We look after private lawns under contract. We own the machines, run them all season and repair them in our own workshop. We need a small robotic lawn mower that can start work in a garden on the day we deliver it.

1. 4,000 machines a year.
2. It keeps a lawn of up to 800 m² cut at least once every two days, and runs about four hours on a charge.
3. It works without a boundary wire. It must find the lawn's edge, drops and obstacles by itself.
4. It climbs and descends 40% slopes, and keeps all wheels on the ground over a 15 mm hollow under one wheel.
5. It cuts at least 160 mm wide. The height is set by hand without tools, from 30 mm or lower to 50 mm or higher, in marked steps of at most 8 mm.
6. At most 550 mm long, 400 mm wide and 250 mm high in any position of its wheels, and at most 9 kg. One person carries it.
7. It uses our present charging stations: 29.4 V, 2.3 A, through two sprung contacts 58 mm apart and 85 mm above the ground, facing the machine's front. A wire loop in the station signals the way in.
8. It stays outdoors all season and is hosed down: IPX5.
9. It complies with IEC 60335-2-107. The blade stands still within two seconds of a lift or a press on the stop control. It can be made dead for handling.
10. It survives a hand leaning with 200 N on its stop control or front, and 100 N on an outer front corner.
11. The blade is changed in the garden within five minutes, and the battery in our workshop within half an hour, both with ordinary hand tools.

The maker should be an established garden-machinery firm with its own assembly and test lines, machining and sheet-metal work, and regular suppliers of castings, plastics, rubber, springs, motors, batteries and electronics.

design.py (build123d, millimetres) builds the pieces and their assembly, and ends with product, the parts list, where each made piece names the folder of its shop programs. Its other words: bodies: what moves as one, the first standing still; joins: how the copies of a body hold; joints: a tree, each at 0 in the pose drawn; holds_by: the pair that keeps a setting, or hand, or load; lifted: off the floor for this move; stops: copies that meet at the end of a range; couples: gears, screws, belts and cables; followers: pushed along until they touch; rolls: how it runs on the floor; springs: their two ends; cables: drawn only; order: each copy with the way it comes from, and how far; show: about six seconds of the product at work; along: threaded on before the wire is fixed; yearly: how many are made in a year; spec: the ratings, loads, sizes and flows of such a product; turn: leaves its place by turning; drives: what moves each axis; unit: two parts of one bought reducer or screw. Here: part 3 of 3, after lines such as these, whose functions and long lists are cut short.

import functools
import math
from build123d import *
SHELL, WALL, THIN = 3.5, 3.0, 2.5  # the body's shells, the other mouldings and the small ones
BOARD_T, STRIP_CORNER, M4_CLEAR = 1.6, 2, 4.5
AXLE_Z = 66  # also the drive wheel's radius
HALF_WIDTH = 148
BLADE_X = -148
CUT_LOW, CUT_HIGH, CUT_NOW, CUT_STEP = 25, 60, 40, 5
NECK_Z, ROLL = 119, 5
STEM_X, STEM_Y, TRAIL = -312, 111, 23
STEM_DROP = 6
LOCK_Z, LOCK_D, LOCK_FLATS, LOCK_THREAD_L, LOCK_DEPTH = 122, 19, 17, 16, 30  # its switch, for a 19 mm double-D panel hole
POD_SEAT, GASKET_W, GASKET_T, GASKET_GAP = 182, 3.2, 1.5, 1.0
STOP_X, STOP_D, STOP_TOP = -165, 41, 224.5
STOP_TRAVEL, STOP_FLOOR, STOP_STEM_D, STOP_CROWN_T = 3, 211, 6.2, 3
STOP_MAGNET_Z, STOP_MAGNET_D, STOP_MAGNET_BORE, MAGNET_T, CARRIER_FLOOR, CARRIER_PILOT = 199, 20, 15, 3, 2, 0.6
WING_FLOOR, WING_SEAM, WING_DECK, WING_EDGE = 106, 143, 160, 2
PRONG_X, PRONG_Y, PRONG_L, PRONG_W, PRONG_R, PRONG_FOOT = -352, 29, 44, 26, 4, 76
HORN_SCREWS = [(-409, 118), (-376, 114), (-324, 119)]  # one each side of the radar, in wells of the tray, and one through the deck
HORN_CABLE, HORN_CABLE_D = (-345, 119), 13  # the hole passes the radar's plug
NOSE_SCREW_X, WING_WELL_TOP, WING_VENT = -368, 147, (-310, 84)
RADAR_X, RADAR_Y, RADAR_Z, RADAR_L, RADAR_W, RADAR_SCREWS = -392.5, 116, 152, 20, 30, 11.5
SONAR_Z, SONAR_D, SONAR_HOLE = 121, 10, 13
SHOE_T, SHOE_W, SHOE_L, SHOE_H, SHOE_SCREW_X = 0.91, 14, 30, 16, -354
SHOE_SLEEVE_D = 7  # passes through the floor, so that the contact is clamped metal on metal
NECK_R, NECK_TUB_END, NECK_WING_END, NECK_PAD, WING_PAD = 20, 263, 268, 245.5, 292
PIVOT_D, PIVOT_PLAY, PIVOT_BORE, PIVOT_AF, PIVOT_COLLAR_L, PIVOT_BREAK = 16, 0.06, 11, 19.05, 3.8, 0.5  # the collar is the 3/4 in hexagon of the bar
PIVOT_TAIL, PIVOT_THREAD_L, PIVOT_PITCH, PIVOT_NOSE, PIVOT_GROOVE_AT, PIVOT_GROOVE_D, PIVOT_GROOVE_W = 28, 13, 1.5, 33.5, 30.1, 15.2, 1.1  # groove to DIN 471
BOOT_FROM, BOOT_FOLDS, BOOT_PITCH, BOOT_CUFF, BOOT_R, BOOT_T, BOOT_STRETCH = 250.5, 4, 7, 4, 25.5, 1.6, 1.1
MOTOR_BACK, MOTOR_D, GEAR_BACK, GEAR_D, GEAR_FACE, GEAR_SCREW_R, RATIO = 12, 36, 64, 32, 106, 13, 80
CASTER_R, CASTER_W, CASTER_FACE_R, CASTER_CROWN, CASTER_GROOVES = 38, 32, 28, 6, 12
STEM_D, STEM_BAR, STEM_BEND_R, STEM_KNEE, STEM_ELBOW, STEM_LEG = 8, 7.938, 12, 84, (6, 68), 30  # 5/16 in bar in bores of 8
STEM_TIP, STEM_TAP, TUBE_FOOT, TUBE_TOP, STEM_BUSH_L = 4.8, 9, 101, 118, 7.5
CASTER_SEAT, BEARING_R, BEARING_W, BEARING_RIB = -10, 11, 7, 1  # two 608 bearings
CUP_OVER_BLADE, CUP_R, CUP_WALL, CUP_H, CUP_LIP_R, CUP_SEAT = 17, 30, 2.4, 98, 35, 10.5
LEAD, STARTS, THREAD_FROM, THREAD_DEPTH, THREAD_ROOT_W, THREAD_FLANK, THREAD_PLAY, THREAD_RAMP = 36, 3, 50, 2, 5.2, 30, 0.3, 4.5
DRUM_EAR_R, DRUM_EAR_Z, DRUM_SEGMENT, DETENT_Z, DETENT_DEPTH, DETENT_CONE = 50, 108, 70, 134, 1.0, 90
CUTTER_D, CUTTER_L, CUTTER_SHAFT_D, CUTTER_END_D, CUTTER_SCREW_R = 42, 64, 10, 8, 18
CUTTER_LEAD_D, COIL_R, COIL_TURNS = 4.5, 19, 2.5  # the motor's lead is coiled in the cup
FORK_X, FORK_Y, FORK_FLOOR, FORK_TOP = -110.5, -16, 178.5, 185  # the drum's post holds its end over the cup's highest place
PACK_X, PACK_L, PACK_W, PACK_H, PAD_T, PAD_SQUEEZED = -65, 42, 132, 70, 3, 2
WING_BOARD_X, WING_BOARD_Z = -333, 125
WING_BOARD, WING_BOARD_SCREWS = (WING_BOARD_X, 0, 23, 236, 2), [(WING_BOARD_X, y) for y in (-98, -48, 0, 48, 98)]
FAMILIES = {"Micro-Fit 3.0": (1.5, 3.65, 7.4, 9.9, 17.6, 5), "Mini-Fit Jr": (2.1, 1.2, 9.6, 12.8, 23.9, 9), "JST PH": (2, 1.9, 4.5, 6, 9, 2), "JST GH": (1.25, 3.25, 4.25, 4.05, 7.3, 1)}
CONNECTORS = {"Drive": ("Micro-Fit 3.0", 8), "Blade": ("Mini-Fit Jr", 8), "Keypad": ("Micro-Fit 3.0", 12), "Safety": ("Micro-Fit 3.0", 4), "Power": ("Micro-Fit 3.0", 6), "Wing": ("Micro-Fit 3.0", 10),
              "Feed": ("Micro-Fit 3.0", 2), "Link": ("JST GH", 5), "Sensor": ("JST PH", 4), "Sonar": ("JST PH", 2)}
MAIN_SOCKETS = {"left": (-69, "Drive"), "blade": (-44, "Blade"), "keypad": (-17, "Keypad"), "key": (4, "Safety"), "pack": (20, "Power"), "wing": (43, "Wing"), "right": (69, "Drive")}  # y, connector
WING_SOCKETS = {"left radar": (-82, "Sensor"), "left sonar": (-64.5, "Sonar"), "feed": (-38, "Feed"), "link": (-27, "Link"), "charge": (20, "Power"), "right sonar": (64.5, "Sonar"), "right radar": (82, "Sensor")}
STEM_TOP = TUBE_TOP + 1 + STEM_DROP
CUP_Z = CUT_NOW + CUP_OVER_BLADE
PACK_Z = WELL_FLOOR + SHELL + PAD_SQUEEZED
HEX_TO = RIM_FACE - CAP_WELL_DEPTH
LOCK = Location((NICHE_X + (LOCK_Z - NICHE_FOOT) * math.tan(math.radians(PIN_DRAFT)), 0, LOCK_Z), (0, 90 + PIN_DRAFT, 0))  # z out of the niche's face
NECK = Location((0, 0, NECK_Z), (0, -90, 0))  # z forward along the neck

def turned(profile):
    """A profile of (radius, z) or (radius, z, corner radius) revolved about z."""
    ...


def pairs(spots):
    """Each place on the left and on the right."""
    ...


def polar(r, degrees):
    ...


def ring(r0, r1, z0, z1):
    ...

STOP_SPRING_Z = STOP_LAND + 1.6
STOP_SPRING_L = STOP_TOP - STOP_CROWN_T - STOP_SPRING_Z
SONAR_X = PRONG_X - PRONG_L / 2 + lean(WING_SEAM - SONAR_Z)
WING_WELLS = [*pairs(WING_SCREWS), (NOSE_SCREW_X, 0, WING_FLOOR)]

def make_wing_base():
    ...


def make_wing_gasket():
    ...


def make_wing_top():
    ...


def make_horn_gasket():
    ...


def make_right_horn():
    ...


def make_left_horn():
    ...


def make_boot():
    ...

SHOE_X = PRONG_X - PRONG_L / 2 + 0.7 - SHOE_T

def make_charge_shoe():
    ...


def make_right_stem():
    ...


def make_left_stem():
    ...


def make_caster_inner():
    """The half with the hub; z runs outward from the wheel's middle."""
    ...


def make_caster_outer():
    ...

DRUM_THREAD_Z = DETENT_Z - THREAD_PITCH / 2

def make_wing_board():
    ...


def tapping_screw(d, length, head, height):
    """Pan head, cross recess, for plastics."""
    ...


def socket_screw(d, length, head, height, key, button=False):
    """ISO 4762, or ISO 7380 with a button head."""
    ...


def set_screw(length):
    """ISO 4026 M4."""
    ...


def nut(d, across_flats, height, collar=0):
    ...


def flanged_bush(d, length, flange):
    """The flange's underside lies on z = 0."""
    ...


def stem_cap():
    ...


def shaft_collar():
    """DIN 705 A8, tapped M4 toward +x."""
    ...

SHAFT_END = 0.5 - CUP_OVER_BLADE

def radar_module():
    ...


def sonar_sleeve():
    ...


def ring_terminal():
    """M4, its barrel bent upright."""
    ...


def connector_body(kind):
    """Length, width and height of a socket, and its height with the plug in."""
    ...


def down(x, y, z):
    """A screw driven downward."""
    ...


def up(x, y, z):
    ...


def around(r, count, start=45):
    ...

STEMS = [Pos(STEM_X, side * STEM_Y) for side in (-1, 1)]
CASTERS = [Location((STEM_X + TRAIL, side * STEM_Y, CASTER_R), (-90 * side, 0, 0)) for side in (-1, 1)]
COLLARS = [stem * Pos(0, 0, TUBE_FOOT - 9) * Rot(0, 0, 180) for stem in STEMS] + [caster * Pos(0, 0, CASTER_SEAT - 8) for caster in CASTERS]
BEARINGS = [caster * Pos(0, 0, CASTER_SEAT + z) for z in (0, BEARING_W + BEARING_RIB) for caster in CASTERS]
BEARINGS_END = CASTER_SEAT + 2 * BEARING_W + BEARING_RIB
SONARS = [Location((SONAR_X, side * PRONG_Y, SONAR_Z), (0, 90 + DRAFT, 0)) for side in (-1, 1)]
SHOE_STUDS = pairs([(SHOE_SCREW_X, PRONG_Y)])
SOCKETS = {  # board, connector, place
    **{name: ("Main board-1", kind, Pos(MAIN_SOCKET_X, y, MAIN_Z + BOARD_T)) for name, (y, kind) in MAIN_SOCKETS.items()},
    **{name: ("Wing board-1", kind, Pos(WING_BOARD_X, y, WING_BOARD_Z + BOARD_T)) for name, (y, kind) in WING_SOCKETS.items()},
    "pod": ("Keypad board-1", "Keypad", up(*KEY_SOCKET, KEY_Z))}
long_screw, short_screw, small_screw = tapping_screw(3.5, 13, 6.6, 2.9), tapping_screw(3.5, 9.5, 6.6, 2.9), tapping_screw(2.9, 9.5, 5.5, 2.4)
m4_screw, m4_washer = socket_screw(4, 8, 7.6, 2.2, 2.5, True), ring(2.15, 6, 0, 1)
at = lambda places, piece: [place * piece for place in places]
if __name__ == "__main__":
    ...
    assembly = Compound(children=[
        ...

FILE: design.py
        NECK * Pos(0, 0, BOOT_FROM) * make_boot(),  # Boot-1
        make_wing_base(),  # Wing base-1
        Pos(0, 0, WING_SEAM) * make_wing_gasket(),  # Wing gasket-1
        make_wing_top(),  # Wing top-1
        *at([up(x, y, WING_WELL_TOP - WALL) for x, y, _ in WING_WELLS], long_screw),  # Wing screw
        *at([up(0, 0, WING_DECK + GASKET_T), down(0, 0, WING_DECK)], make_horn_gasket()),  # Horn gasket
        make_left_horn(),  # Left horn-1
        make_right_horn(),  # Right horn-1
        *at([up(x, y, WING_DECK - WALL) for x, y in pairs(HORN_SCREWS)], small_screw),  # Horn screw
        *at([Pos(x, y, RADAR_Z) for x, y in pairs([(RADAR_X, RADAR_Y)])], radar_module()),  # Radar
        *at([down(x, y, RADAR_Z + BOARD_T) for x, y in pairs([(RADAR_X, RADAR_Y + s * RADAR_SCREWS) for s in (-1, 1)])], tapping_screw(2.2, 6.5, 4.2, 1.8)),  # Radar screw
        *at(SONARS, sonar_sleeve()),  # Sonar sleeve
        *at(SONARS, turned([(0, -1), (SONAR_D / 2, -1, 0.5), (SONAR_D / 2, 9), (0, 9)])),  # Sonar
        *at([Pos(SHOE_X, y, PRONG_FOOT - SHOE_T) for _, y in SHOE_STUDS], make_charge_shoe()),  # Charge shoe
        *at([up(x, y, PRONG_FOOT - SHOE_T) for x, y in SHOE_STUDS], socket_screw(4, 12, 7.6, 2.2, 2.5, True)),  # Shoe screw
        *at([Pos(x, y, PRONG_FOOT) for x, y in SHOE_STUDS], ring(2.15, SHOE_SLEEVE_D / 2, 0, WALL)),  # Shoe sleeve
        *at([Pos(x, y, PRONG_FOOT + WALL) for x, y in SHOE_STUDS], ring_terminal()),  # Ring terminal
        *at([Pos(x, y, PRONG_FOOT + WALL + 0.75) for x, y in SHOE_STUDS], nut(4, 7, 3.2, 1.8)),  # Shoe nut
        Pos(0, 0, WING_BOARD_Z) * make_wing_board(),  # Wing board-1
        *at([down(x, y, WING_BOARD_Z + BOARD_T) for x, y in WING_BOARD_SCREWS], small_screw),  # Wing board screw
        *at([stem * end for end in (up(0, 0, TUBE_FOOT), Pos(0, 0, TUBE_TOP)) for stem in STEMS], flanged_bush(STEM_D, STEM_BUSH_L, 15)),  # Stem bush
        STEMS[0] * make_left_stem(),  # Left stem-1
        STEMS[1] * make_right_stem(),  # Right stem-1
        *at(COLLARS, shaft_collar()),  # Collar
        *at([collar * Location((STEM_BAR / 2 + 4, 0, 4), (0, 90, 0)) for collar in COLLARS], set_screw(4)),  # Collar set screw
        *at([stem * Pos(0, 0, STEM_TOP) for stem in STEMS], ring(2, 6, 0, MAGNET_T)),  # Lift magnet
        *at([stem * Pos(0, 0, STEM_TOP + MAGNET_T) for stem in STEMS], ring(1.6, 3.5, 0, 0.5)),  # Magnet washer
        *at([stem * down(0, 0, STEM_TOP + MAGNET_T + 0.5) for stem in STEMS], socket_screw(3, 8, 5.7, 1.65, 2, True)),  # Stem screw
        *at([stem * Pos(0, 0, WING_FLOOR + WALL) for stem in STEMS], stem_cap()),  # Stem cap
        *at(CASTERS, make_caster_inner()),  # Caster inner half
        *at(CASTERS, make_caster_outer()),  # Caster outer half
        *at([caster * Pos(0, 0, CASTER_SEAT + BEARING_W) for caster in CASTERS], ring(4.05, 6, 0, BEARING_RIB)),  # Bearing spacer
        *at(BEARINGS, ring(4, 6.25, 0, BEARING_W)),  # Bearing inner ring
        *at(BEARINGS, turned([(6.5, 0), (10.7, 0), (11, 0.3), (11, 6.7), (10.7, 7), (6.5, 7)])),  # Bearing outer ring
        *at([caster * Pos(0, 0, BEARINGS_END) for caster in CASTERS], m4_washer),  # Caster washer
        *at([caster * down(0, 0, BEARINGS_END + 1) for caster in CASTERS], m4_screw),  # Caster screw
    ])


# ---------------------------------------------------------------- product
def made(name, material, finish, **more):
    return {name: {"folder": name.lower().replace(" ", "_"), "material": material, "finish": finish, **more}}


def unit(bought, material, finish, grams, **more):
    return {"bought": bought, "material": material, "finish": finish, "grams": grams, **more}


def standard(bought, *names):
    return {name: {"bought": bought, "finish": "stainless steel"} for name in names}


def tapped(d, pitch, start, end, male=False):
    return {"male": male, "d": d, "pitch": pitch, "from": list(start), "to": list(end)}


def some(name, first, last=None):
    return [f"{name}-{k}" for k in range(first, (last or first) + 1)]


def put(copies, way=None, travel=40, **more):
    return {"put": copies if isinstance(copies, list) else [copies], **({"from": list(way), "travel": travel} if way else {}), **more}


def lead(d, finish, *spots):
    return {"d": d, "finish": finish, "through": [[body, list(spot), list(way)] for body, spot, way in spots]}


UP, DOWN, FORE, AFT = (0, 0, 1), (0, 0, -1), (-1, 0, 0), (1, 0, 0)
HANDS = [(1, "left", -1), (2, "right", 1)]  # copy number, name, side
GREY, DARK, BLACK = "#3a3b3c plastic", "#2c2d2e plastic", "#121213 plastic"
WHEEL_MOTOR = "brushless motor 36 mm, 24 V 20 W, 4800 rpm, 0.04 N m, 0.08 N m peak, with Hall sensors"
GEARBOX = "planetary gearbox 32 mm, three stages 80:1, 70% efficient, 4.5 N m, supplied on its motor"  # the screws that join the two are not drawn
CUTTER = "brushless motor 42 mm, 24 V 60 W, 4000 rpm, 0.14 N m, 0.28 N m peak, with Hall sensors, two ball bearings, keyed shaft and coiled lead"
SEALED, LOCKED = "with sealing ring", "with locking patch"
KEY_SWITCH = "sealed key switch 19 mm, IP67, 2 positions, 30 V DC 10 A, key comes out when off, with nut and lead"
BEARING = "sealed ball bearing 608-2RS, 8 x 22 x 7"
DETENT = "ball plunger M6 x 14, slot, steel, 19 to 28 N, with locking patch"


def connector(name, part):
    """The copy that is the socket or the plug of that name."""
    kind = SOCKETS[name][1]
    alike = [other for other in SOCKETS if SOCKETS[other][1] == kind]
    return f"{kind} {part}-{alike.index(name) + 1}"


def plug_top(name):
    _, kind, place = SOCKETS[name]
    return tuple((place * Pos(0, 0, connector_body(kind)[3])).position)


def into(name):
    return "wing" if name in WING_SOCKETS else "frame", plug_top(name), DOWN


def coil():
    """The blade motor's lead, a point at each quarter turn from the motor up to the fork. Setting the height opens or closes its turns, between R16 and R25."""
    quarters, foot, top = round(4 * COIL_TURNS), CUP_Z + CUP_SEAT + CUTTER_L + CUTTER_LEAD_D, FORK_FLOOR - 6
    for k in range(quarters + 1):
        turn = 90 * (k - quarters - 1)
        x, y = polar(COIL_R, turn)
        yield "cup" if k < quarters / 2 else "frame", (BLADE_X + x, y, foot + (top - foot) * k / quarters), (*polar(1, turn + 90), 0.12)


def drive_steps(k, hand, side):
    out, back = (0, side, 0), (0, -side, 0)
    return [{"group": f"{hand} gearmotor", "steps": [put([f"Wheel motor-{k}", f"Wheel rotor-{k}"]), put([f"Sun pinion-{k}", f"Gear case-{k}", f"Gear output-{k}"], out, 20)]},
            {"group": f"{hand} drive", "steps": [
                put(f"Motor flange-{k}"), put(f"Axle seal-{k}", out, 15), put(f"Flange O ring-{k}", back, 15), put(f"@{hand} gearmotor", back, 70), put(some("Gear screw", 4 * k - 3, 4 * k), out)]},
            put(f"@{hand} drive", out, 110), put(some("Flange screw", 4 * k - 3, 4 * k), out, 60)]


def stem_steps(k, hand, side):
    return {"group": f"{hand} stem", "steps": [
        put(f"{hand.title()} stem-1"), put(f"Collar-{k}", UP), put(f"Collar set screw-{k}", FORE, 15), put(f"Collar-{k + 2}", (0, side, 0), 30), put(f"Collar set screw-{k + 2}", AFT, 15)]}


def caster_steps(k, hand, side):
    out, back = (0, side, 0), (0, -side, 0)
    bearing = lambda n: [f"Bearing inner ring-{n}", f"Bearing outer ring-{n}"]
    return [{"group": f"{hand} caster wheel", "steps": [
                put(f"Caster inner half-{k}"), put(f"Caster outer half-{k}", out, 20), put(bearing(k), back, 25), put(f"Bearing spacer-{k}", out, 30), put(bearing(k + 2), out, 30)]},
            put(f"@{hand} caster wheel", out, 30), put(f"Caster washer-{k}", out, 20), put(f"Caster screw-{k}", out, 25), put(f"Hub cap-{k + 2}", out, 20)]


def wheel_steps(k, hand, side):
    out = (0, side, 0)
    return [{"group": f"{hand} wheel", "steps": [put(f"Rim-{k}"), put(f"Tyre-{k}", out, 75)]},
            put(f"@{hand} wheel", out, 75), put(f"Wheel washer-{k}", out, 15), put(f"Wheel screw-{k}", out, 25), put(f"Hub cap-{k}", out, 20)]


def side_cables(k, hand, side):
    y = lambda x, across, z: (x, side * across, z)
    return [
        lead(4.5, "black rubber", ("frame", y(-5, MOTOR_BACK + 5, AXLE_Z + MOTOR_D / 2 - 1), y(-0.2, 0.2, 1)), ("frame", y(-19, 38, 118), y(-0.6, 0.5, 0.8)), ("frame", y(-38.5, 49, 156), UP),
             ("frame", y(-38.5, 49, 173), UP), ("frame", y(-29, 59, 187), y(0.68, 0.73, 0)), into(hand)),
        # The radar's lead has a loop of 150 under the deck, so that it is plugged with the wing's top held clear
        lead(2, "grey plastic", ("wing", y(RADAR_X + 8, RADAR_Y + 3, RADAR_Z + 4), y(1, 0.8, 0.3)), ("wing", y(-371, 124, 162), y(1, 0, 0.5)), ("wing", y(-353, 121, 165), y(1, -0.25, 0)), ("wing", y(*HORN_CABLE, 157), DOWN),
             ("wing", y(-342, 108, 146), y(0, -1, 0)), ("wing", y(-354, 85, 150), y(-0.4, -1, 0.1)), ("wing", y(-361, 45, 152), y(0, -1, 0)), ("wing", y(-353, 36, 153), AFT), ("wing", y(-343, 48, 152), y(0.2, 1, 0)),
             ("wing", y(-335, 73, 147), y(0.2, 1, -0.3)), into(f"{hand} radar")),
        lead(2, "grey plastic", ("wing", y(SONAR_X + 9, PRONG_Y, SONAR_Z), AFT), ("wing", y(-355, 35, 130), y(0.3, 0.6, 0.8)), ("wing", y(-340, 57, 145), y(0.7, 0.7, 0)), into(f"{hand} sonar")),
        lead(2.5, "red plastic" if side > 0 else "black plastic", ("wing", y(SHOE_SCREW_X + 8.5, PRONG_Y, PRONG_FOOT + WALL + 12), UP), ("wing", y(-348.5, PRONG_Y - 1, 118), UP), ("wing", y(-349, PRONG_Y - 1, 144), UP),
             ("wing", (-341, 26, 154), (1, -0.3, 0)) if side > 0 else ("wing", (-344, 0, 156), (0.4, 1, 0)), ("wing", tuple(Vector(plug_top("charge")) + (0, 3 * side, 0)), DOWN))]


product = {
    "name": "Robotic lawn mower with radar wing",
    "yearly": 4000,
    "pieces": {
        **made("Tub", "PA6-GF30", DARK), **made("Lid", "ABS", BLACK), **made("Hood", "ASA", "#232425 plastic"), **made("Skirt", "PP", DARK), **made("Pod", "ASA", BLACK),
        **made("Lid seal", "foam", "black foam"), **made("Pod gasket", "foam", "black foam"), **made("Wing gasket", "foam", "black foam"), **made("Horn gasket", "foam", "black foam"),
        **made("Pack pad", "foam", "dark grey foam"),
        **made("Key mat", "rubber EPDM", "#2c2d2e rubber"), **made("Stop button", "PC", "#dc2a2a plastic"), **made("Magnet carrier", "ASA", BLACK), **made("Stop spring", "stainless steel 304", "stainless steel"), **made("Rain pin", "brass C260", "nickel"),
        **made("Strap", "galvanised steel DX51D", "zinc steel"), **made("Main board", "FR4", "green"), **made("Keypad board", "FR4", "green"), **made("Wing board", "FR4", "green"),
        **made("Motor flange", "PA6-GF30", BLACK), **made("Rim", "PA6-GF30", DARK), **made("Tyre", "rubber EPDM", "#2a2a2b rubber"), **made("Hub cap", "PA6", "#222324 plastic"),
        **made("Drum", "acetal (POM)", "white plastic"), **made("Cup", "PA6-GF30", BLACK), **made("Shield", "PA6", DARK), **made("Blade", "stainless steel 420", "stainless steel"),
        **made("Blade hub", "aluminium 6061-T6", "aluminium"), **made("Boot", "rubber EPDM", "black rubber"),
        **made("Pivot", "stainless steel 303", "stainless steel", threads=[tapped(PIVOT_D, PIVOT_PITCH, (0, 0, -PIVOT_TAIL), (0, 0, PIVOT_THREAD_L - PIVOT_TAIL), True)]),
        **made("Wing base", "ASA", GREY), **made("Wing top", "ASA", GREY), **made("Left horn", "ASA", GREY), **made("Right horn", "ASA", GREY), **made("Charge shoe", "stainless steel 304", "stainless steel"),
        **made("Left stem", "stainless steel 304", "stainless steel"), **made("Right stem", "stainless steel 304", "stainless steel"), **made("Caster inner half", "PA6", BLACK), **made("Caster outer half", "PA6", BLACK),
        **standard("TAPPING 3.5x13", "Skirt screw", "Flange screw"), **standard("TAPPING 3.5x9.5", "Pod screw", "Strap screw", "Drum screw"),
        **standard("TAPPING 2.9x9.5", "Stop screw", "Keypad screw", "Main board screw", "Wing board screw", "Shield screw"), **standard("TAPPING 2.2x6.5", "Radar screw"),
        # Screws that pass a sealed wall have a captive O-ring under the head, and those that turn or shake a locking patch; neither is drawn
        **standard(f"TAPPING 3.5x13 {SEALED}", "Lid screw", "Wing screw"), **standard(f"TAPPING 3.5x9.5 {SEALED}", "Hood screw"), **standard(f"TAPPING 2.9x9.5 {SEALED}", "Horn screw"),
        **standard(f"ISO4762 M3x8 {SEALED} and {LOCKED}", "Gear screw"), **standard(f"ISO4762 M3x16 {SEALED} and {LOCKED}", "Blade motor screw"), **standard(f"ISO7380 M4x12 {SEALED}", "Shoe screw"),
        **standard(f"ISO7380 M5x12 {LOCKED}", "Wheel screw"), **standard(f"ISO7380 M4x8 {LOCKED}", "Blade screw", "Caster screw"), **standard(f"ISO7380 M3x8 {LOCKED}", "Stem screw"),
        **standard(f"ISO7380 M4x12 {LOCKED}", "Hub screw"), **standard(f"ISO4026 M4x4 {LOCKED}", "Collar set screw"),
        **standard("ISO4035 M16x1.5 with threadlocker", "Pivot nut"),  # the pivot is turned into it with 5 N m only: its collar clamps the tub's plastic tube
        **standard("ISO10511 M4", "Shoe nut"), "Stop washer": {"bought": "NYLON M6"}, "Magnet washer": {"bought": "NYLON M3"},
        "Bearing inner ring": unit(BEARING, "stainless steel", "stainless steel", 4), "Bearing outer ring": unit(BEARING, "stainless steel", "stainless steel", 8),
        "Stop O ring": {"bought": "ORING 6x1.5"}, "Flange O ring": {"bought": "ORING 55x2"},
        "Bearing spacer": unit("shim washer 8 x 12 x 1", "stainless steel", "stainless steel", 0.5), "Wheel washer": unit("large washer ISO 7093 M5", "stainless steel", "stainless steel", 1.4),
        **dict.fromkeys(("Caster washer", "Hub washer"), unit("large washer ISO 7093 M4", "stainless steel", "stainless steel", 0.8)), "Hub key": unit("parallel key DIN6885 A 2 x 2 x 10", "stainless steel", "stainless steel", 0.3),
        "Shoe sleeve": unit("round spacer M4 x 3, bore 4.3, outside 7, nickel-plated brass", "brass", "nickel", 0.6), "Stem cap": unit("round rubber end cap 15.5 x 25", "rubber EPDM", "black rubber", 1.8),
        "Key switch": unit(KEY_SWITCH, "zinc", "chrome", 30, threads=[tapped(LOCK_D, 1, (0, 0, 0), (0, 0, -LOCK_THREAD_L), True)]), "Safety key": unit(KEY_SWITCH, "brass", "black plastic", 14),
        "Key switch nut": unit("panel nut M19 x 1", "brass", "nickel", 3, threads=[tapped(LOCK_D, 1, (0, 0, 0), (0, 0, 3))]),
        "Pivot circlip": unit("shaft circlip DIN 471 16 x 1, groove 15.2 x 1.1", "stainless spring steel", "stainless steel", 0.8, flexible=True),
        "Collar": unit("shaft collar DIN 705 A8, stainless", "stainless steel", "stainless steel", 9, threads=[tapped(4, 0.7, (4, 0, 4), (8, 0, 4))]),
        "Pivot bush": unit("flanged plain bush 16 x 18 x 12, flange 24", "acetal", "white plastic", 1.2), "Stem bush": unit("flanged plain bush 8 x 10 x 7.5, flange 15", "acetal", "white plastic", 0.5),
        "Cup seal": unit("rotary shaft seal 60 x 80 x 8, type AS, nbr, greased", "rubber", "black rubber", 38), "Blade shaft seal": unit("rotary shaft seal 10 x 22 x 7, type AS, nbr", "rubber", "black rubber", 5),
        "Axle seal": unit("rotary shaft seal 10 x 16 x 4, type AS, nbr", "rubber", "black rubber", 1.5), "Sonar sleeve": unit("decoupling sleeve for a 10 mm ultrasonic sensor, 13 mm hole, 3 mm panel", "rubber EPDM", "black rubber", 0.6),
        "Harness bush": unit("slit sealing bush for a 6 mm cable in an 11 mm bore", "rubber EPDM", "black rubber", 1),

        "Light pipe": unit("headed light pipe 3 x 13", "PC", "clear", 0.1), "Vent plug": unit("press-in membrane vent for an 8 mm hole, IP67", "TPE", "black rubber", 0.6),
        "Stop magnet": unit("ring magnet 20 x 15 x 3, magnetised along, neodymium", "neodymium magnet", "nickel", 3.1),  # north pole up, as its switches hang under their board
        "Lift magnet": unit("ring magnet 12 x 4 x 3, magnetised along, neodymium, south pole marked and fitted up", "neodymium magnet", "nickel", 2.2),  # its switch stands on top of the board
        "Wheel motor": unit(WHEEL_MOTOR, "steel", "zinc steel", 215), "Wheel rotor": unit(WHEEL_MOTOR, "steel", "steel", 58), "Sun pinion": unit(GEARBOX, "hardened steel", "steel", 2),
        "Gear case": unit(GEARBOX, "steel", "blackened steel", 135, threads=[tapped(3, 0.5, (x, y, GEAR_FACE), (x, y, GEAR_FACE - 7)) for x, y in around(GEAR_SCREW_R, 4)]),
        "Gear output": unit(GEARBOX, "stainless steel", "stainless steel", 115, threads=[tapped(5, 0.8, (0, 0, HEX_TO), (0, 0, HEX_TO - 12))]),
        "Blade motor": unit(CUTTER, "steel", "blackened steel", 380, threads=[tapped(3, 0.5, (x, y, CUP_SEAT), (x, y, CUP_SEAT + 7.5)) for x, y in around(CUTTER_SCREW_R, 4)]),
        "Blade rotor": unit(CUTTER, "stainless steel", "stainless steel", 130, threads=[tapped(4, 0.7, (0, 0, SHAFT_END), (0, 0, SHAFT_END + 12))]),
        "Detent plunger": unit(DETENT, "mild steel", "blackened steel", 2.4, threads=[tapped(6, 1, (0, 0, -14), (0, 0, 0), True)]), "Detent ball": unit(DETENT, "hardened steel", "steel", 0.2),
        "Battery pack": unit("lithium-ion battery pack 25.9 V 5 Ah, 7S2P 18650, with protection board, fuse and thermistor", "PVC", "blue plastic", 800),
        "Radar": unit("60 GHz pulse radar module 5 V 0.3 W, with lead", "FR4", "green plastic", 4), "Sonar": unit("sealed ultrasonic transducer 10 mm, 40 kHz, 2 nF, with two-wire lead", "aluminium", "black paint", 2),
        "Ring terminal": unit("crimp ring terminal M4, red, 0.5-1.5 mm2, bent 90 degrees", "copper, tinned", "tin", 0.7),
        **{f"{kind} {part}": unit(f"{family} {what}, {ways} ways, {FAMILIES[family][-1]} A", "PA6", finish, round(math.prod(connector_body(kind)[:3]) / 700, 1)) for kind, (family, ways) in CONNECTORS.items()
           for part, what, finish in (("socket", "board connector with tinned pins", "black plastic"), ("plug", "keyed cable connector with crimp terminals", "white plastic"))},
    },
    "bodies": {
        "frame": ["Tub-1"],
        **{f"{hand} wheel": [f"{name}-{k}" for name in ("Rim", "Tyre", "Hub cap", "Wheel washer", "Wheel screw", "Gear output")] for k, hand, _ in HANDS},
        **{f"{hand} rotor": [f"Wheel rotor-{k}", f"Sun pinion-{k}"] for k, hand, _ in HANDS},
        "cup": ["Cup-1", "Blade motor-1", "Blade shaft seal-1", "Shield-1", *some("Blade motor screw", 1, 4), *some("Shield screw", 1, 4)],
        "blade": ["Blade rotor-1", "Blade hub-1", "Hub key-1", "Hub washer-1", "Hub screw-1", "Blade-1", *some("Blade screw", 1, 4)],
        "detent ball": ["Detent ball-1"],
        "stop button": ["Stop button-1", "Magnet carrier-1", "Stop magnet-1", "Stop screw-1"],
        "safety key": ["Safety key-1"],
        "wing": ["Wing base-1", "Wing gasket-1", "Wing top-1", "Left horn-1", "Right horn-1", "Wing board-1", "Vent plug-2", *some("Wing screw", 1, len(WING_WELLS)), *some("Wing board screw", 1, 5),
                 *[connector(name, part) for name in WING_SOCKETS for part in ("socket", "plug")],
                 *some("Horn screw", 1, 2 * len(HORN_SCREWS)), *[copy for name in ("Radar screw", "Stem bush") for copy in some(name, 1, 4)],
                 *[copy for name in ("Pivot bush", "Horn gasket", "Radar", "Sonar", "Sonar sleeve", "Charge shoe", "Shoe screw", "Shoe sleeve", "Shoe nut", "Ring terminal", "Stem cap") for copy in some(name, 1, 2)]],
        **{f"{hand} stem": [f"{hand.title()} stem-1", *[f"{name}-{n}" for name in ("Collar", "Collar set screw", "Bearing inner ring") for n in (k, k + 2)],
                            *[f"{name}-{k}" for name in ("Lift magnet", "Magnet washer", "Stem screw", "Bearing spacer", "Caster washer", "Caster screw")]] for k, hand, _ in HANDS},
        **{f"{hand} caster": [f"Caster inner half-{k}", f"Caster outer half-{k}", f"Hub cap-{k + 2}", f"Bearing outer ring-{k}", f"Bearing outer ring-{k + 2}"] for k, hand, _ in HANDS},
    },
    "joins": [
        ["Vent plug-1", "Tub-1", "press"], ["Cup seal-1", "Tub-1", "press"], ["Blade shaft seal-1", "Cup-1", "press"], ["Harness bush-1", "Pivot-1", "press"], ["Key mat-1", "Pod-1", "glue"],
        ["Boot-1", "Tub-1", "press"],  # its front cuff grips the wing as tightly and turns with it
        ["Vent plug-2", "Wing base-1", "press"], ["Stop magnet-1", "Magnet carrier-1", "glue"],
        ["Lid seal-1", "Lid-1", "glue"], ["Pod gasket-1", "Lid-1", "glue"], ["Wing gasket-1", "Wing base-1", "glue"], ["Pack pad-1", "Tub-1", "glue"], ["Pack pad-2", "Strap-1", "glue"],
        *[join for k in (1, 2) for join in (
            [f"Sun pinion-{k}", f"Wheel rotor-{k}", "glue"], [f"Axle seal-{k}", f"Motor flange-{k}", "press"], [f"Tyre-{k}", f"Rim-{k}", "press"], [f"Hub cap-{k}", f"Rim-{k}", "snap"], [f"Hub cap-{k + 2}", f"Caster outer half-{k}", "snap"],
            [f"Caster outer half-{k}", f"Caster inner half-{k}", "weld"], [f"Bearing outer ring-{k}", f"Caster inner half-{k}", "press"], [f"Bearing outer ring-{k + 2}", f"Caster inner half-{k}", "press"],
            [f"Horn gasket-{k}", "Wing top-1", "glue"], [f"Pivot bush-{k}", "Wing base-1", "press"], [f"Sonar sleeve-{k}", "Wing base-1", "press"], [f"Sonar-{k}", f"Sonar sleeve-{k}", "press"],
            [f"Stem cap-{k}", "Wing base-1", "press"], [f"Shoe sleeve-{k}", "Wing base-1", "glue"],
            [f"Rain pin-{k}", "Pod-1", "glue"], [f"Rain pin-{k}", "Keypad board-1", "solder"], [f"Charge shoe-{k}", "Wing base-1", "glue"])],  # pins, shoes and sleeves are bedded in sealant
        *[[bush, "Wing base-1", "press"] for bush in some("Stem bush", 1, 4)], *[[pipe, "Pod-1", "glue"] for pipe in some("Light pipe", 1, 3)],
        *[[connector(name, "socket"), board, "solder"] for name, (board, _, _) in SOCKETS.items()],
        *[[connector(name, "plug"), connector(name, "socket"), "snap"] for name in SOCKETS],  # the JST PH plugs hold by a friction lock
    ],
    "joints": [
        *[{"name": f"{hand} {part}", "type": "hinge", "on": "frame", "moves": f"{hand} {part}", "at": [0, side * GEAR_FACE, AXLE_Z], "axis": [0, -1, 0]} for _, hand, side in HANDS for part in ("wheel", "rotor")],
        {"name": "cutting height", "type": "screw", "on": "frame", "moves": "cup", "at": [BLADE_X, 0, DRUM_THREAD_Z], "axis": UP, "pitch": LEAD,
         "range": [360 * (CUT_LOW - CUT_NOW) / LEAD, 360 * (CUT_HIGH - CUT_NOW) / LEAD], "holds_by": ["Detent ball-1", "Cup-1"]},
        {"name": "detent", "type": "slide", "on": "frame", "moves": "detent ball", "at": [BLADE_X + CUP_R, 0, DETENT_Z], "axis": AFT, "range": [0, 1]},
        {"name": "blade", "type": "hinge", "on": "cup", "moves": "blade", "at": [BLADE_X, 0, CUP_Z], "axis": UP},
        {"name": "stop", "type": "slide", "on": "frame", "moves": "stop button", "at": [STOP_X, 0, STOP_FLOOR], "axis": DOWN, "range": [0, STOP_TRAVEL]},
        {"name": "safety key", "type": "hinge", "on": "frame", "moves": "safety key", "at": tuple(LOCK.position), "axis": tuple(Plane(LOCK).z_dir), "range": [0, 90], "holds_by": ["Safety key-1", "Key switch-1"]},
        {"name": "wing roll", "type": "hinge", "on": "frame", "moves": "wing", "at": [-NECK_WING_END, 0, NECK_Z], "axis": AFT, "range": [-ROLL, ROLL], "lifted": True, "holds_by": "load"},
        *[{"name": f"{hand} swivel", "type": "turn-slide", "on": "wing", "moves": f"{hand} stem", "at": [STEM_X, side * STEM_Y, TUBE_TOP], "axis": UP, "range": {"slide": [-STEM_DROP, 0], "turn": [-180, 180]}, "lifted": True, "holds_by": "load"}
          for _, hand, side in HANDS],  # the swivels turn on without end
        *[{"name": f"{hand} caster", "type": "hinge", "on": f"{hand} stem", "moves": f"{hand} caster", "at": [STEM_X + TRAIL, side * STEM_Y, CASTER_R], "axis": [0, -1, 0]} for _, hand, side in HANDS],
    ],
    "stops": [
        {"joint": "cutting height", "at": 360 * (CUT_LOW - CUT_NOW) / LEAD, "between": ["Cup-1", "Drum-1"]}, {"joint": "cutting height", "at": 360 * (CUT_HIGH - CUT_NOW) / LEAD, "between": ["Shield-1", "Tub-1"]},
        {"joint": "stop", "at": 0, "between": ["Magnet carrier-1", "Pod-1"]}, {"joint": "stop", "at": STOP_TRAVEL, "between": ["Stop button-1", "Pod-1"]},
        *[{"joint": "wing roll", "at": side * ROLL, "between": ["Wing base-1", "Tub-1"]} for side in (-1, 1)],
        *[stop for k, hand, _ in HANDS for stop in ({"joint": f"{hand} swivel.slide", "at": 0, "between": [f"Collar-{k}", f"Stem bush-{k}"]},
                                                    {"joint": f"{hand} swivel.slide", "at": -STEM_DROP, "between": [f"Lift magnet-{k}", f"Stem bush-{k + 2}"]})],
    ],
    "couples": [{"follows": f"{hand} rotor", "drive": f"{hand} wheel", "ratio": RATIO, "between": [f"Sun pinion-{k}", f"Gear output-{k}"], "unit": True} for k, hand, _ in HANDS],
    "followers": [{"joint": "detent", "between": ["Detent ball-1", "Cup-1"], "toward": -1}],
    "springs": [{"copy": "Stop spring-1", "from": ["frame", [STOP_X, 0, STOP_SPRING_Z]], "to": ["stop button", [STOP_X, 0, STOP_SPRING_Z + STOP_SPRING_L]]}],
    "drives": [*[{"joint": f"{hand} wheel", "by": [f"Wheel motor-{k}", f"Wheel rotor-{k}"], "rated": 2.2, "peak": 4.4, "speed": 360} for k, hand, _ in HANDS],
               {"joint": "blade", "by": ["Blade motor-1", "Blade rotor-1"], "rated": 0.14, "peak": 0.28, "speed": 24000}],
    "rolls": {"along": FORE, "wheels": [[f"{hand} {part}", f"{piece}-{k}"] for k, hand, _ in HANDS for part, piece in (("wheel", "Tyre"), ("caster", "Caster inner half"))]},
    # Rails
    #   VBAT, 25.9 V, 5 A at rated load; the processor holds the drivers' sum to 8 A: pack, power plug, 10 A fuse, safety key, main FET.
    #     With the key out nothing is live. The ON/OFF key turns the FET on, and the processor holds it until that key or a low pack ends it.
    #   CHARGE, 29.4 V 2.3 A: dock, charge shoes, wing board, wing harness, 3 A fuse, charge FET, blocking diode, pack, which it brings to 29.0 V.
    #     The processor opens the FET when the pack is full, under 0 C or over 45 C. A resistor across the FET passes 11 mA to a pack that is too flat to run the processor.
    #   +12V, 20 mA, from its regulator: the blade's controller and gates.
    #   +5V, 1 A, from the main board's step-down converter: Hall sensors, wing board, radars, ultrasonic drivers.
    #   +3V3, 0.3 A, from its regulator: processor, stop latch, tilt sensor, Bluetooth, keypad.
    # Loads
    #   Wheel motors, 1.1 A each and 2.3 A peak: an L6235 each, and one 8-core lead with three phases and the Hall sensors. The processor reads their current, and so feels a collision.
    #   Blade motor, 2.8 A and 5.6 A peak: an MC33035 and six FETs, the top three with turn-off followers, limited at 6.7 A, and a like lead on a 9 A plug. The bridge loses 0.7 W at rated load and needs no heat sink.
    #   Each motor has a brake input of its own, and brakes electrically.
    #   Stop button: its magnet holds two unipolar Hall switches closed (40 mT at rest; they open at 14, after 1.2 of its travel). If either opens, a flip-flop brakes all three drives until the START key sets it again. Keypad lead.
    #   Lift: on the ground each stem's magnet, south pole up, holds a Hall switch closed (21 mT; 1 mT dropped). A gate on the wing board frees the blade's brake only while both are, so a lost magnet, switch or wire stops it too. Wing harness.
    #   Keys, lamps and rain pins: processor pins, by the keypad lead.
    #   Radars (a serial port each), ultrasonic transducers (a tuned driver and 60 dB of gain each) and loop coils: the wing board's processor, by a serial line in the wing harness.
    "cables": [
        *[cable for hand in HANDS for cable in side_cables(*hand)],
        lead(CUTTER_LEAD_D, "black rubber", ("cup", (BLADE_X + 12, 12, CUP_Z + CUP_SEAT + CUTTER_L), (-0.7, 0.7, 0.6)), *coil(), ("frame", (FORK_X - 8, FORK_Y, FORK_FLOOR + 2.8), AFT),
             ("frame", (FORK_X, FORK_Y, FORK_FLOOR + 2.4), (1, 0, -0.15)), ("frame", (-98, -17, 174.5), (1, -0.15, -0.6)), ("frame", (-82, -22, 170), (1, -0.3, 0)), ("frame", (-58, -33, 181), (1, -0.4, 0.8)),
             ("frame", (-35, -42, 194), (1, -0.2, 0)), into("blade")),
        # The keypad's lead is 450 long and lies in a loop over the main board, so that the top is plugged in while it lies beside the tub
        lead(4, "grey plastic", ("frame", plug_top("pod"), DOWN), ("frame", (-91, 0, 169), AFT), ("frame", (-62, -5, 183), (1, -0.1, 0.7)), ("frame", (-30, -5, 197), AFT), ("frame", (2, 2, 187), (1, 0.5, -0.5)),
             ("frame", (26, 34, 173), (0.2, 1, -0.1)), ("frame", (11, 58, 171), FORE), ("frame", (-4, 38, 171), (0, -1, 0)), ("frame", (12, -2, 170), (0.5, -1, 0)), ("frame", (26, -40, 172), (0, -1, 0.1)),
             ("frame", (11, -58, 177), (-1, 0, 0.2)), ("frame", (-5, -43, 184), (-0.3, 1, 0.2)), ("frame", (-13, -28, 186), (-0.5, 0.8, -0.1)), into("keypad")),
        lead(5, "red plastic", ("frame", (PACK_X, 22, PACK_Z + PACK_H), UP), ("frame", (-42, 21, 191), AFT), into("pack")),
        lead(4, "red plastic", ("frame", tuple((LOCK * Pos(0, 0, -LOCK_DEPTH)).position), FORE), ("frame", (-37.5, 0, 142), UP), ("frame", (-38, -2, 156), UP), ("frame", (-42, 2, 172), (-0.1, 0.2, 1)),
             ("frame", (-32, 5, 186), AFT), into("key")),
        # The wing harness ends in two slim plugs, which go through the pivot's bore one after the other
        lead(6, "black rubber", ("frame", plug_top("wing"), UP), ("frame", (-41, 41, 193), FORE), ("frame", (-85, 41, 171), (-1, 0, -0.4)), ("frame", (-160, 40.5, 138), (-1, -0.1, -0.3)),
             ("frame", (-198, 19, 124), (-1, -1, -0.25)), ("frame", (-229, 0, NECK_Z), FORE), ("frame", (-297, 0, NECK_Z), FORE), ("wing", (-316, 0, 138), UP), ("wing", (-319, -4, 149), (-0.3, -0.5, 0.8))),
        lead(3.5, "red plastic", ("wing", (-319, -4, 149), (-0.3, -0.5, 0.8)), ("wing", (-328, -25, 158), (-0.4, -1, 0)), into("feed")),
        lead(3, "grey plastic", ("wing", (-319, -4, 149), (-0.3, -0.5, 0.8)), ("wing", (-327, -17, 152), (-0.6, -1, -0.3)), into("link")),
    ],
    "order": [
        put("Tub-1"), put("Vent plug-1", DOWN, 15), put("Cup seal-1", UP, 110),
        *[step for hand in HANDS for step in drive_steps(*hand)],
        put(["Key switch-1", "Safety key-1"], tuple(Plane(LOCK).z_dir), 80), put("Key switch nut-1", path=[tuple(Plane(LOCK).z_dir * -LOCK_DEPTH), [0, 0, 70]]),
        put("Pivot nut-1", UP, 75), put("Pivot-1", FORE, 50), put("Harness bush-1", path=[[15, 0, 0], [0, 0, 95]]), put("Boot-1", FORE, 55),
        put("Drum-1", UP, 110), put(some("Drum screw", 1, 4), UP, 100),
        {"group": "cutter", "steps": [put("Cup-1"), put("Blade shaft seal-1", UP, 110), put(["Blade motor-1", "Blade rotor-1"], UP, 125), put(some("Blade motor screw", 1, 4), DOWN), put("Hub key-1", AFT, 10)]},
        put("@cutter", path=[[0, 0, LEAD], [0, 0, 125]], lead=LEAD, at=[BLADE_X, 0, DRUM_THREAD_Z]),
        put(["Detent plunger-1", "Detent ball-1"], path=[[25, 0, 0], [0, 0, 70]]), put("Blade hub-1", DOWN, 25), put("Hub washer-1", DOWN, 10), put("Hub screw-1", DOWN, 25),
        put("Pack pad-1", UP, 110), put("Battery pack-1", UP, 110),
        {"group": "strap", "steps": [put("Strap-1"), put("Pack pad-2", DOWN, 60)]}, put("@strap", UP, 90), put(some("Strap screw", 1, 2), UP, 100),
        {"group": "main board", "steps": [put("Main board-1"), put([connector(name, "socket") for name in MAIN_SOCKETS], UP, 15)]},
        put("@main board", UP, 55), put(some("Main board screw", 1, 4), UP, 55),
        *[stem_steps(*hand) for hand in HANDS],
        {"group": "wing board", "steps": [put("Wing board-1"), put([connector(name, "socket") for name in WING_SOCKETS], UP, 15)]},
        {"group": "wing base", "steps": [
            put("Wing base-1"), put("Pivot bush-1", AFT, 25), put("Pivot bush-2", path=[[-14, 0, 0], [0, 0, 45]]), put(some("Stem bush", 1, 2), DOWN, 35), put(some("Stem bush", 3, 4), UP),
            put(some("Sonar sleeve", 1, 2), FORE, 25), put(some("Sonar", 1, 2), FORE, 25), put("Vent plug-2", DOWN, 15),
            put(some("Shoe sleeve", 1, 2), DOWN, 10), put(some("Charge shoe", 1, 2), DOWN, 25), put(some("Shoe screw", 1, 2), DOWN, 20),
            put(some("Ring terminal", 1, 2), UP, 75), put(some("Shoe nut", 1, 2), UP, 75), put("@wing board", UP), put(some("Wing board screw", 1, 5), UP),
            *[step for k, hand, _ in HANDS for step in (put(f"@{hand} stem", DOWN, 50), put(f"Lift magnet-{k}", UP), put(f"Magnet washer-{k}", UP), put(f"Stem screw-{k}", UP))],
            put(some("Stem cap", 1, 2), UP), put("Wing gasket-1", UP, 15)]},
        put("@wing base", FORE, 45), put("Pivot circlip-1", path=[[-8, 0, 0], [0, 0, 45]]),
        {"group": "wing top", "steps": [
            put("Wing top-1"), put(some("Radar", 1, 2), UP, 25), put(some("Radar screw", 1, 4), UP, 25), put(some("Horn gasket", 1, 2), UP, 15), put(["Left horn-1", "Right horn-1"], UP, 20), put(some("Horn screw", 1, 2 * len(HORN_SCREWS)), DOWN, 30)]},
        put([connector(name, "plug") for name in WING_SOCKETS], UP, 30), put("@wing top", UP, 30), put(some("Wing screw", 1, len(WING_WELLS)), DOWN, 130),
        *[step for hand in HANDS for step in caster_steps(*hand)],  # they stand under the screws of the wing's rear corners
        put([connector(name, "plug") for name in MAIN_SOCKETS if name != "keypad"], UP, 45),  # with the safety key off
        {"group": "stop magnet", "steps": [put("Magnet carrier-1"), put("Stop magnet-1", UP, 10)]},
        {"group": "keypad board", "steps": [put("Keypad board-1"), put("Keypad socket-2", DOWN, 15)]},
        {"group": "pod", "steps": [
            put("Pod-1"), put(some("Rain pin", 1, 2), UP, 25), put(some("Light pipe", 1, 3), UP, 15), put("Key mat-1", UP, 10), put("Stop O ring-1", UP, 15), put("Stop washer-1", UP, 15), put("Stop spring-1", UP, 15), put("Stop button-1", UP, 40),
            put("@keypad board", DOWN, 30), put(some("Keypad screw", 1, 4), DOWN), put("@stop magnet", DOWN, 30), put("Stop screw-1", DOWN)]},
        {"group": "top", "steps": [
            put("Lid-1"), put("Lid seal-1", DOWN, 20), put("Pod gasket-1", UP, 35), put("Hood-1", UP, 45), put(some("Hood screw", 1, 6), DOWN, 55), put("@pod", UP, 40), put(some("Pod screw", 1, 4), DOWN, 60),
            put("Keypad plug-2", DOWN, 35)]},  # through the lid's window
        put("Skirt-1", DOWN, 80), put(some("Skirt screw", 1, 4), DOWN, 80), put("Shield-1", DOWN, 35), put(some("Shield screw", 1, 4), DOWN),
        put("Keypad plug-1", UP, 45), put("@top", UP, 50), put(some("Lid screw", 1, 8), DOWN, 180),  # through the skirt and the shield; only the drive wheels cover two of them
        *[step for hand in HANDS for step in wheel_steps(*hand)],
        put("Blade-1", DOWN, 20), put(some("Blade screw", 1, 4), DOWN, 25),
    ],
    "show": [
        {"move": {"cutting height": -100}, "seconds": 1},
        {"move": {"roll": 450, "blade": 2160}, "seconds": 2.5, "steady": True},
        {"move": {"left swivel.turn": 180, "right swivel.turn": -180, "roll": 330, "blade": 3240}, "seconds": 1.2},
        {"move": {"left swivel.turn": 0, "right swivel.turn": 0, "roll": 560, "blade": 4320}, "seconds": 1.3},
        {"move": {"stop": STOP_TRAVEL}, "seconds": 0.3}, {"move": {"stop": 0, "cutting height": 200}, "seconds": 1.2},
    ],
    "spec": {"grams": 7500, "size": [None, 2 * HALF_WIDTH, 220], "volts": 25.9, "watts": 33, "ip": 5, "run_hours": 4,
             "loads": [{"on": "Stop button-1", "newtons": 200, "way": DOWN}, {"on": "Wing top-1", "newtons": 200, "way": DOWN}, {"on": "Right horn-1", "newtons": 100, "way": DOWN},
                       {"joint": "left wheel", "newton_metres": 4.4}]},
}
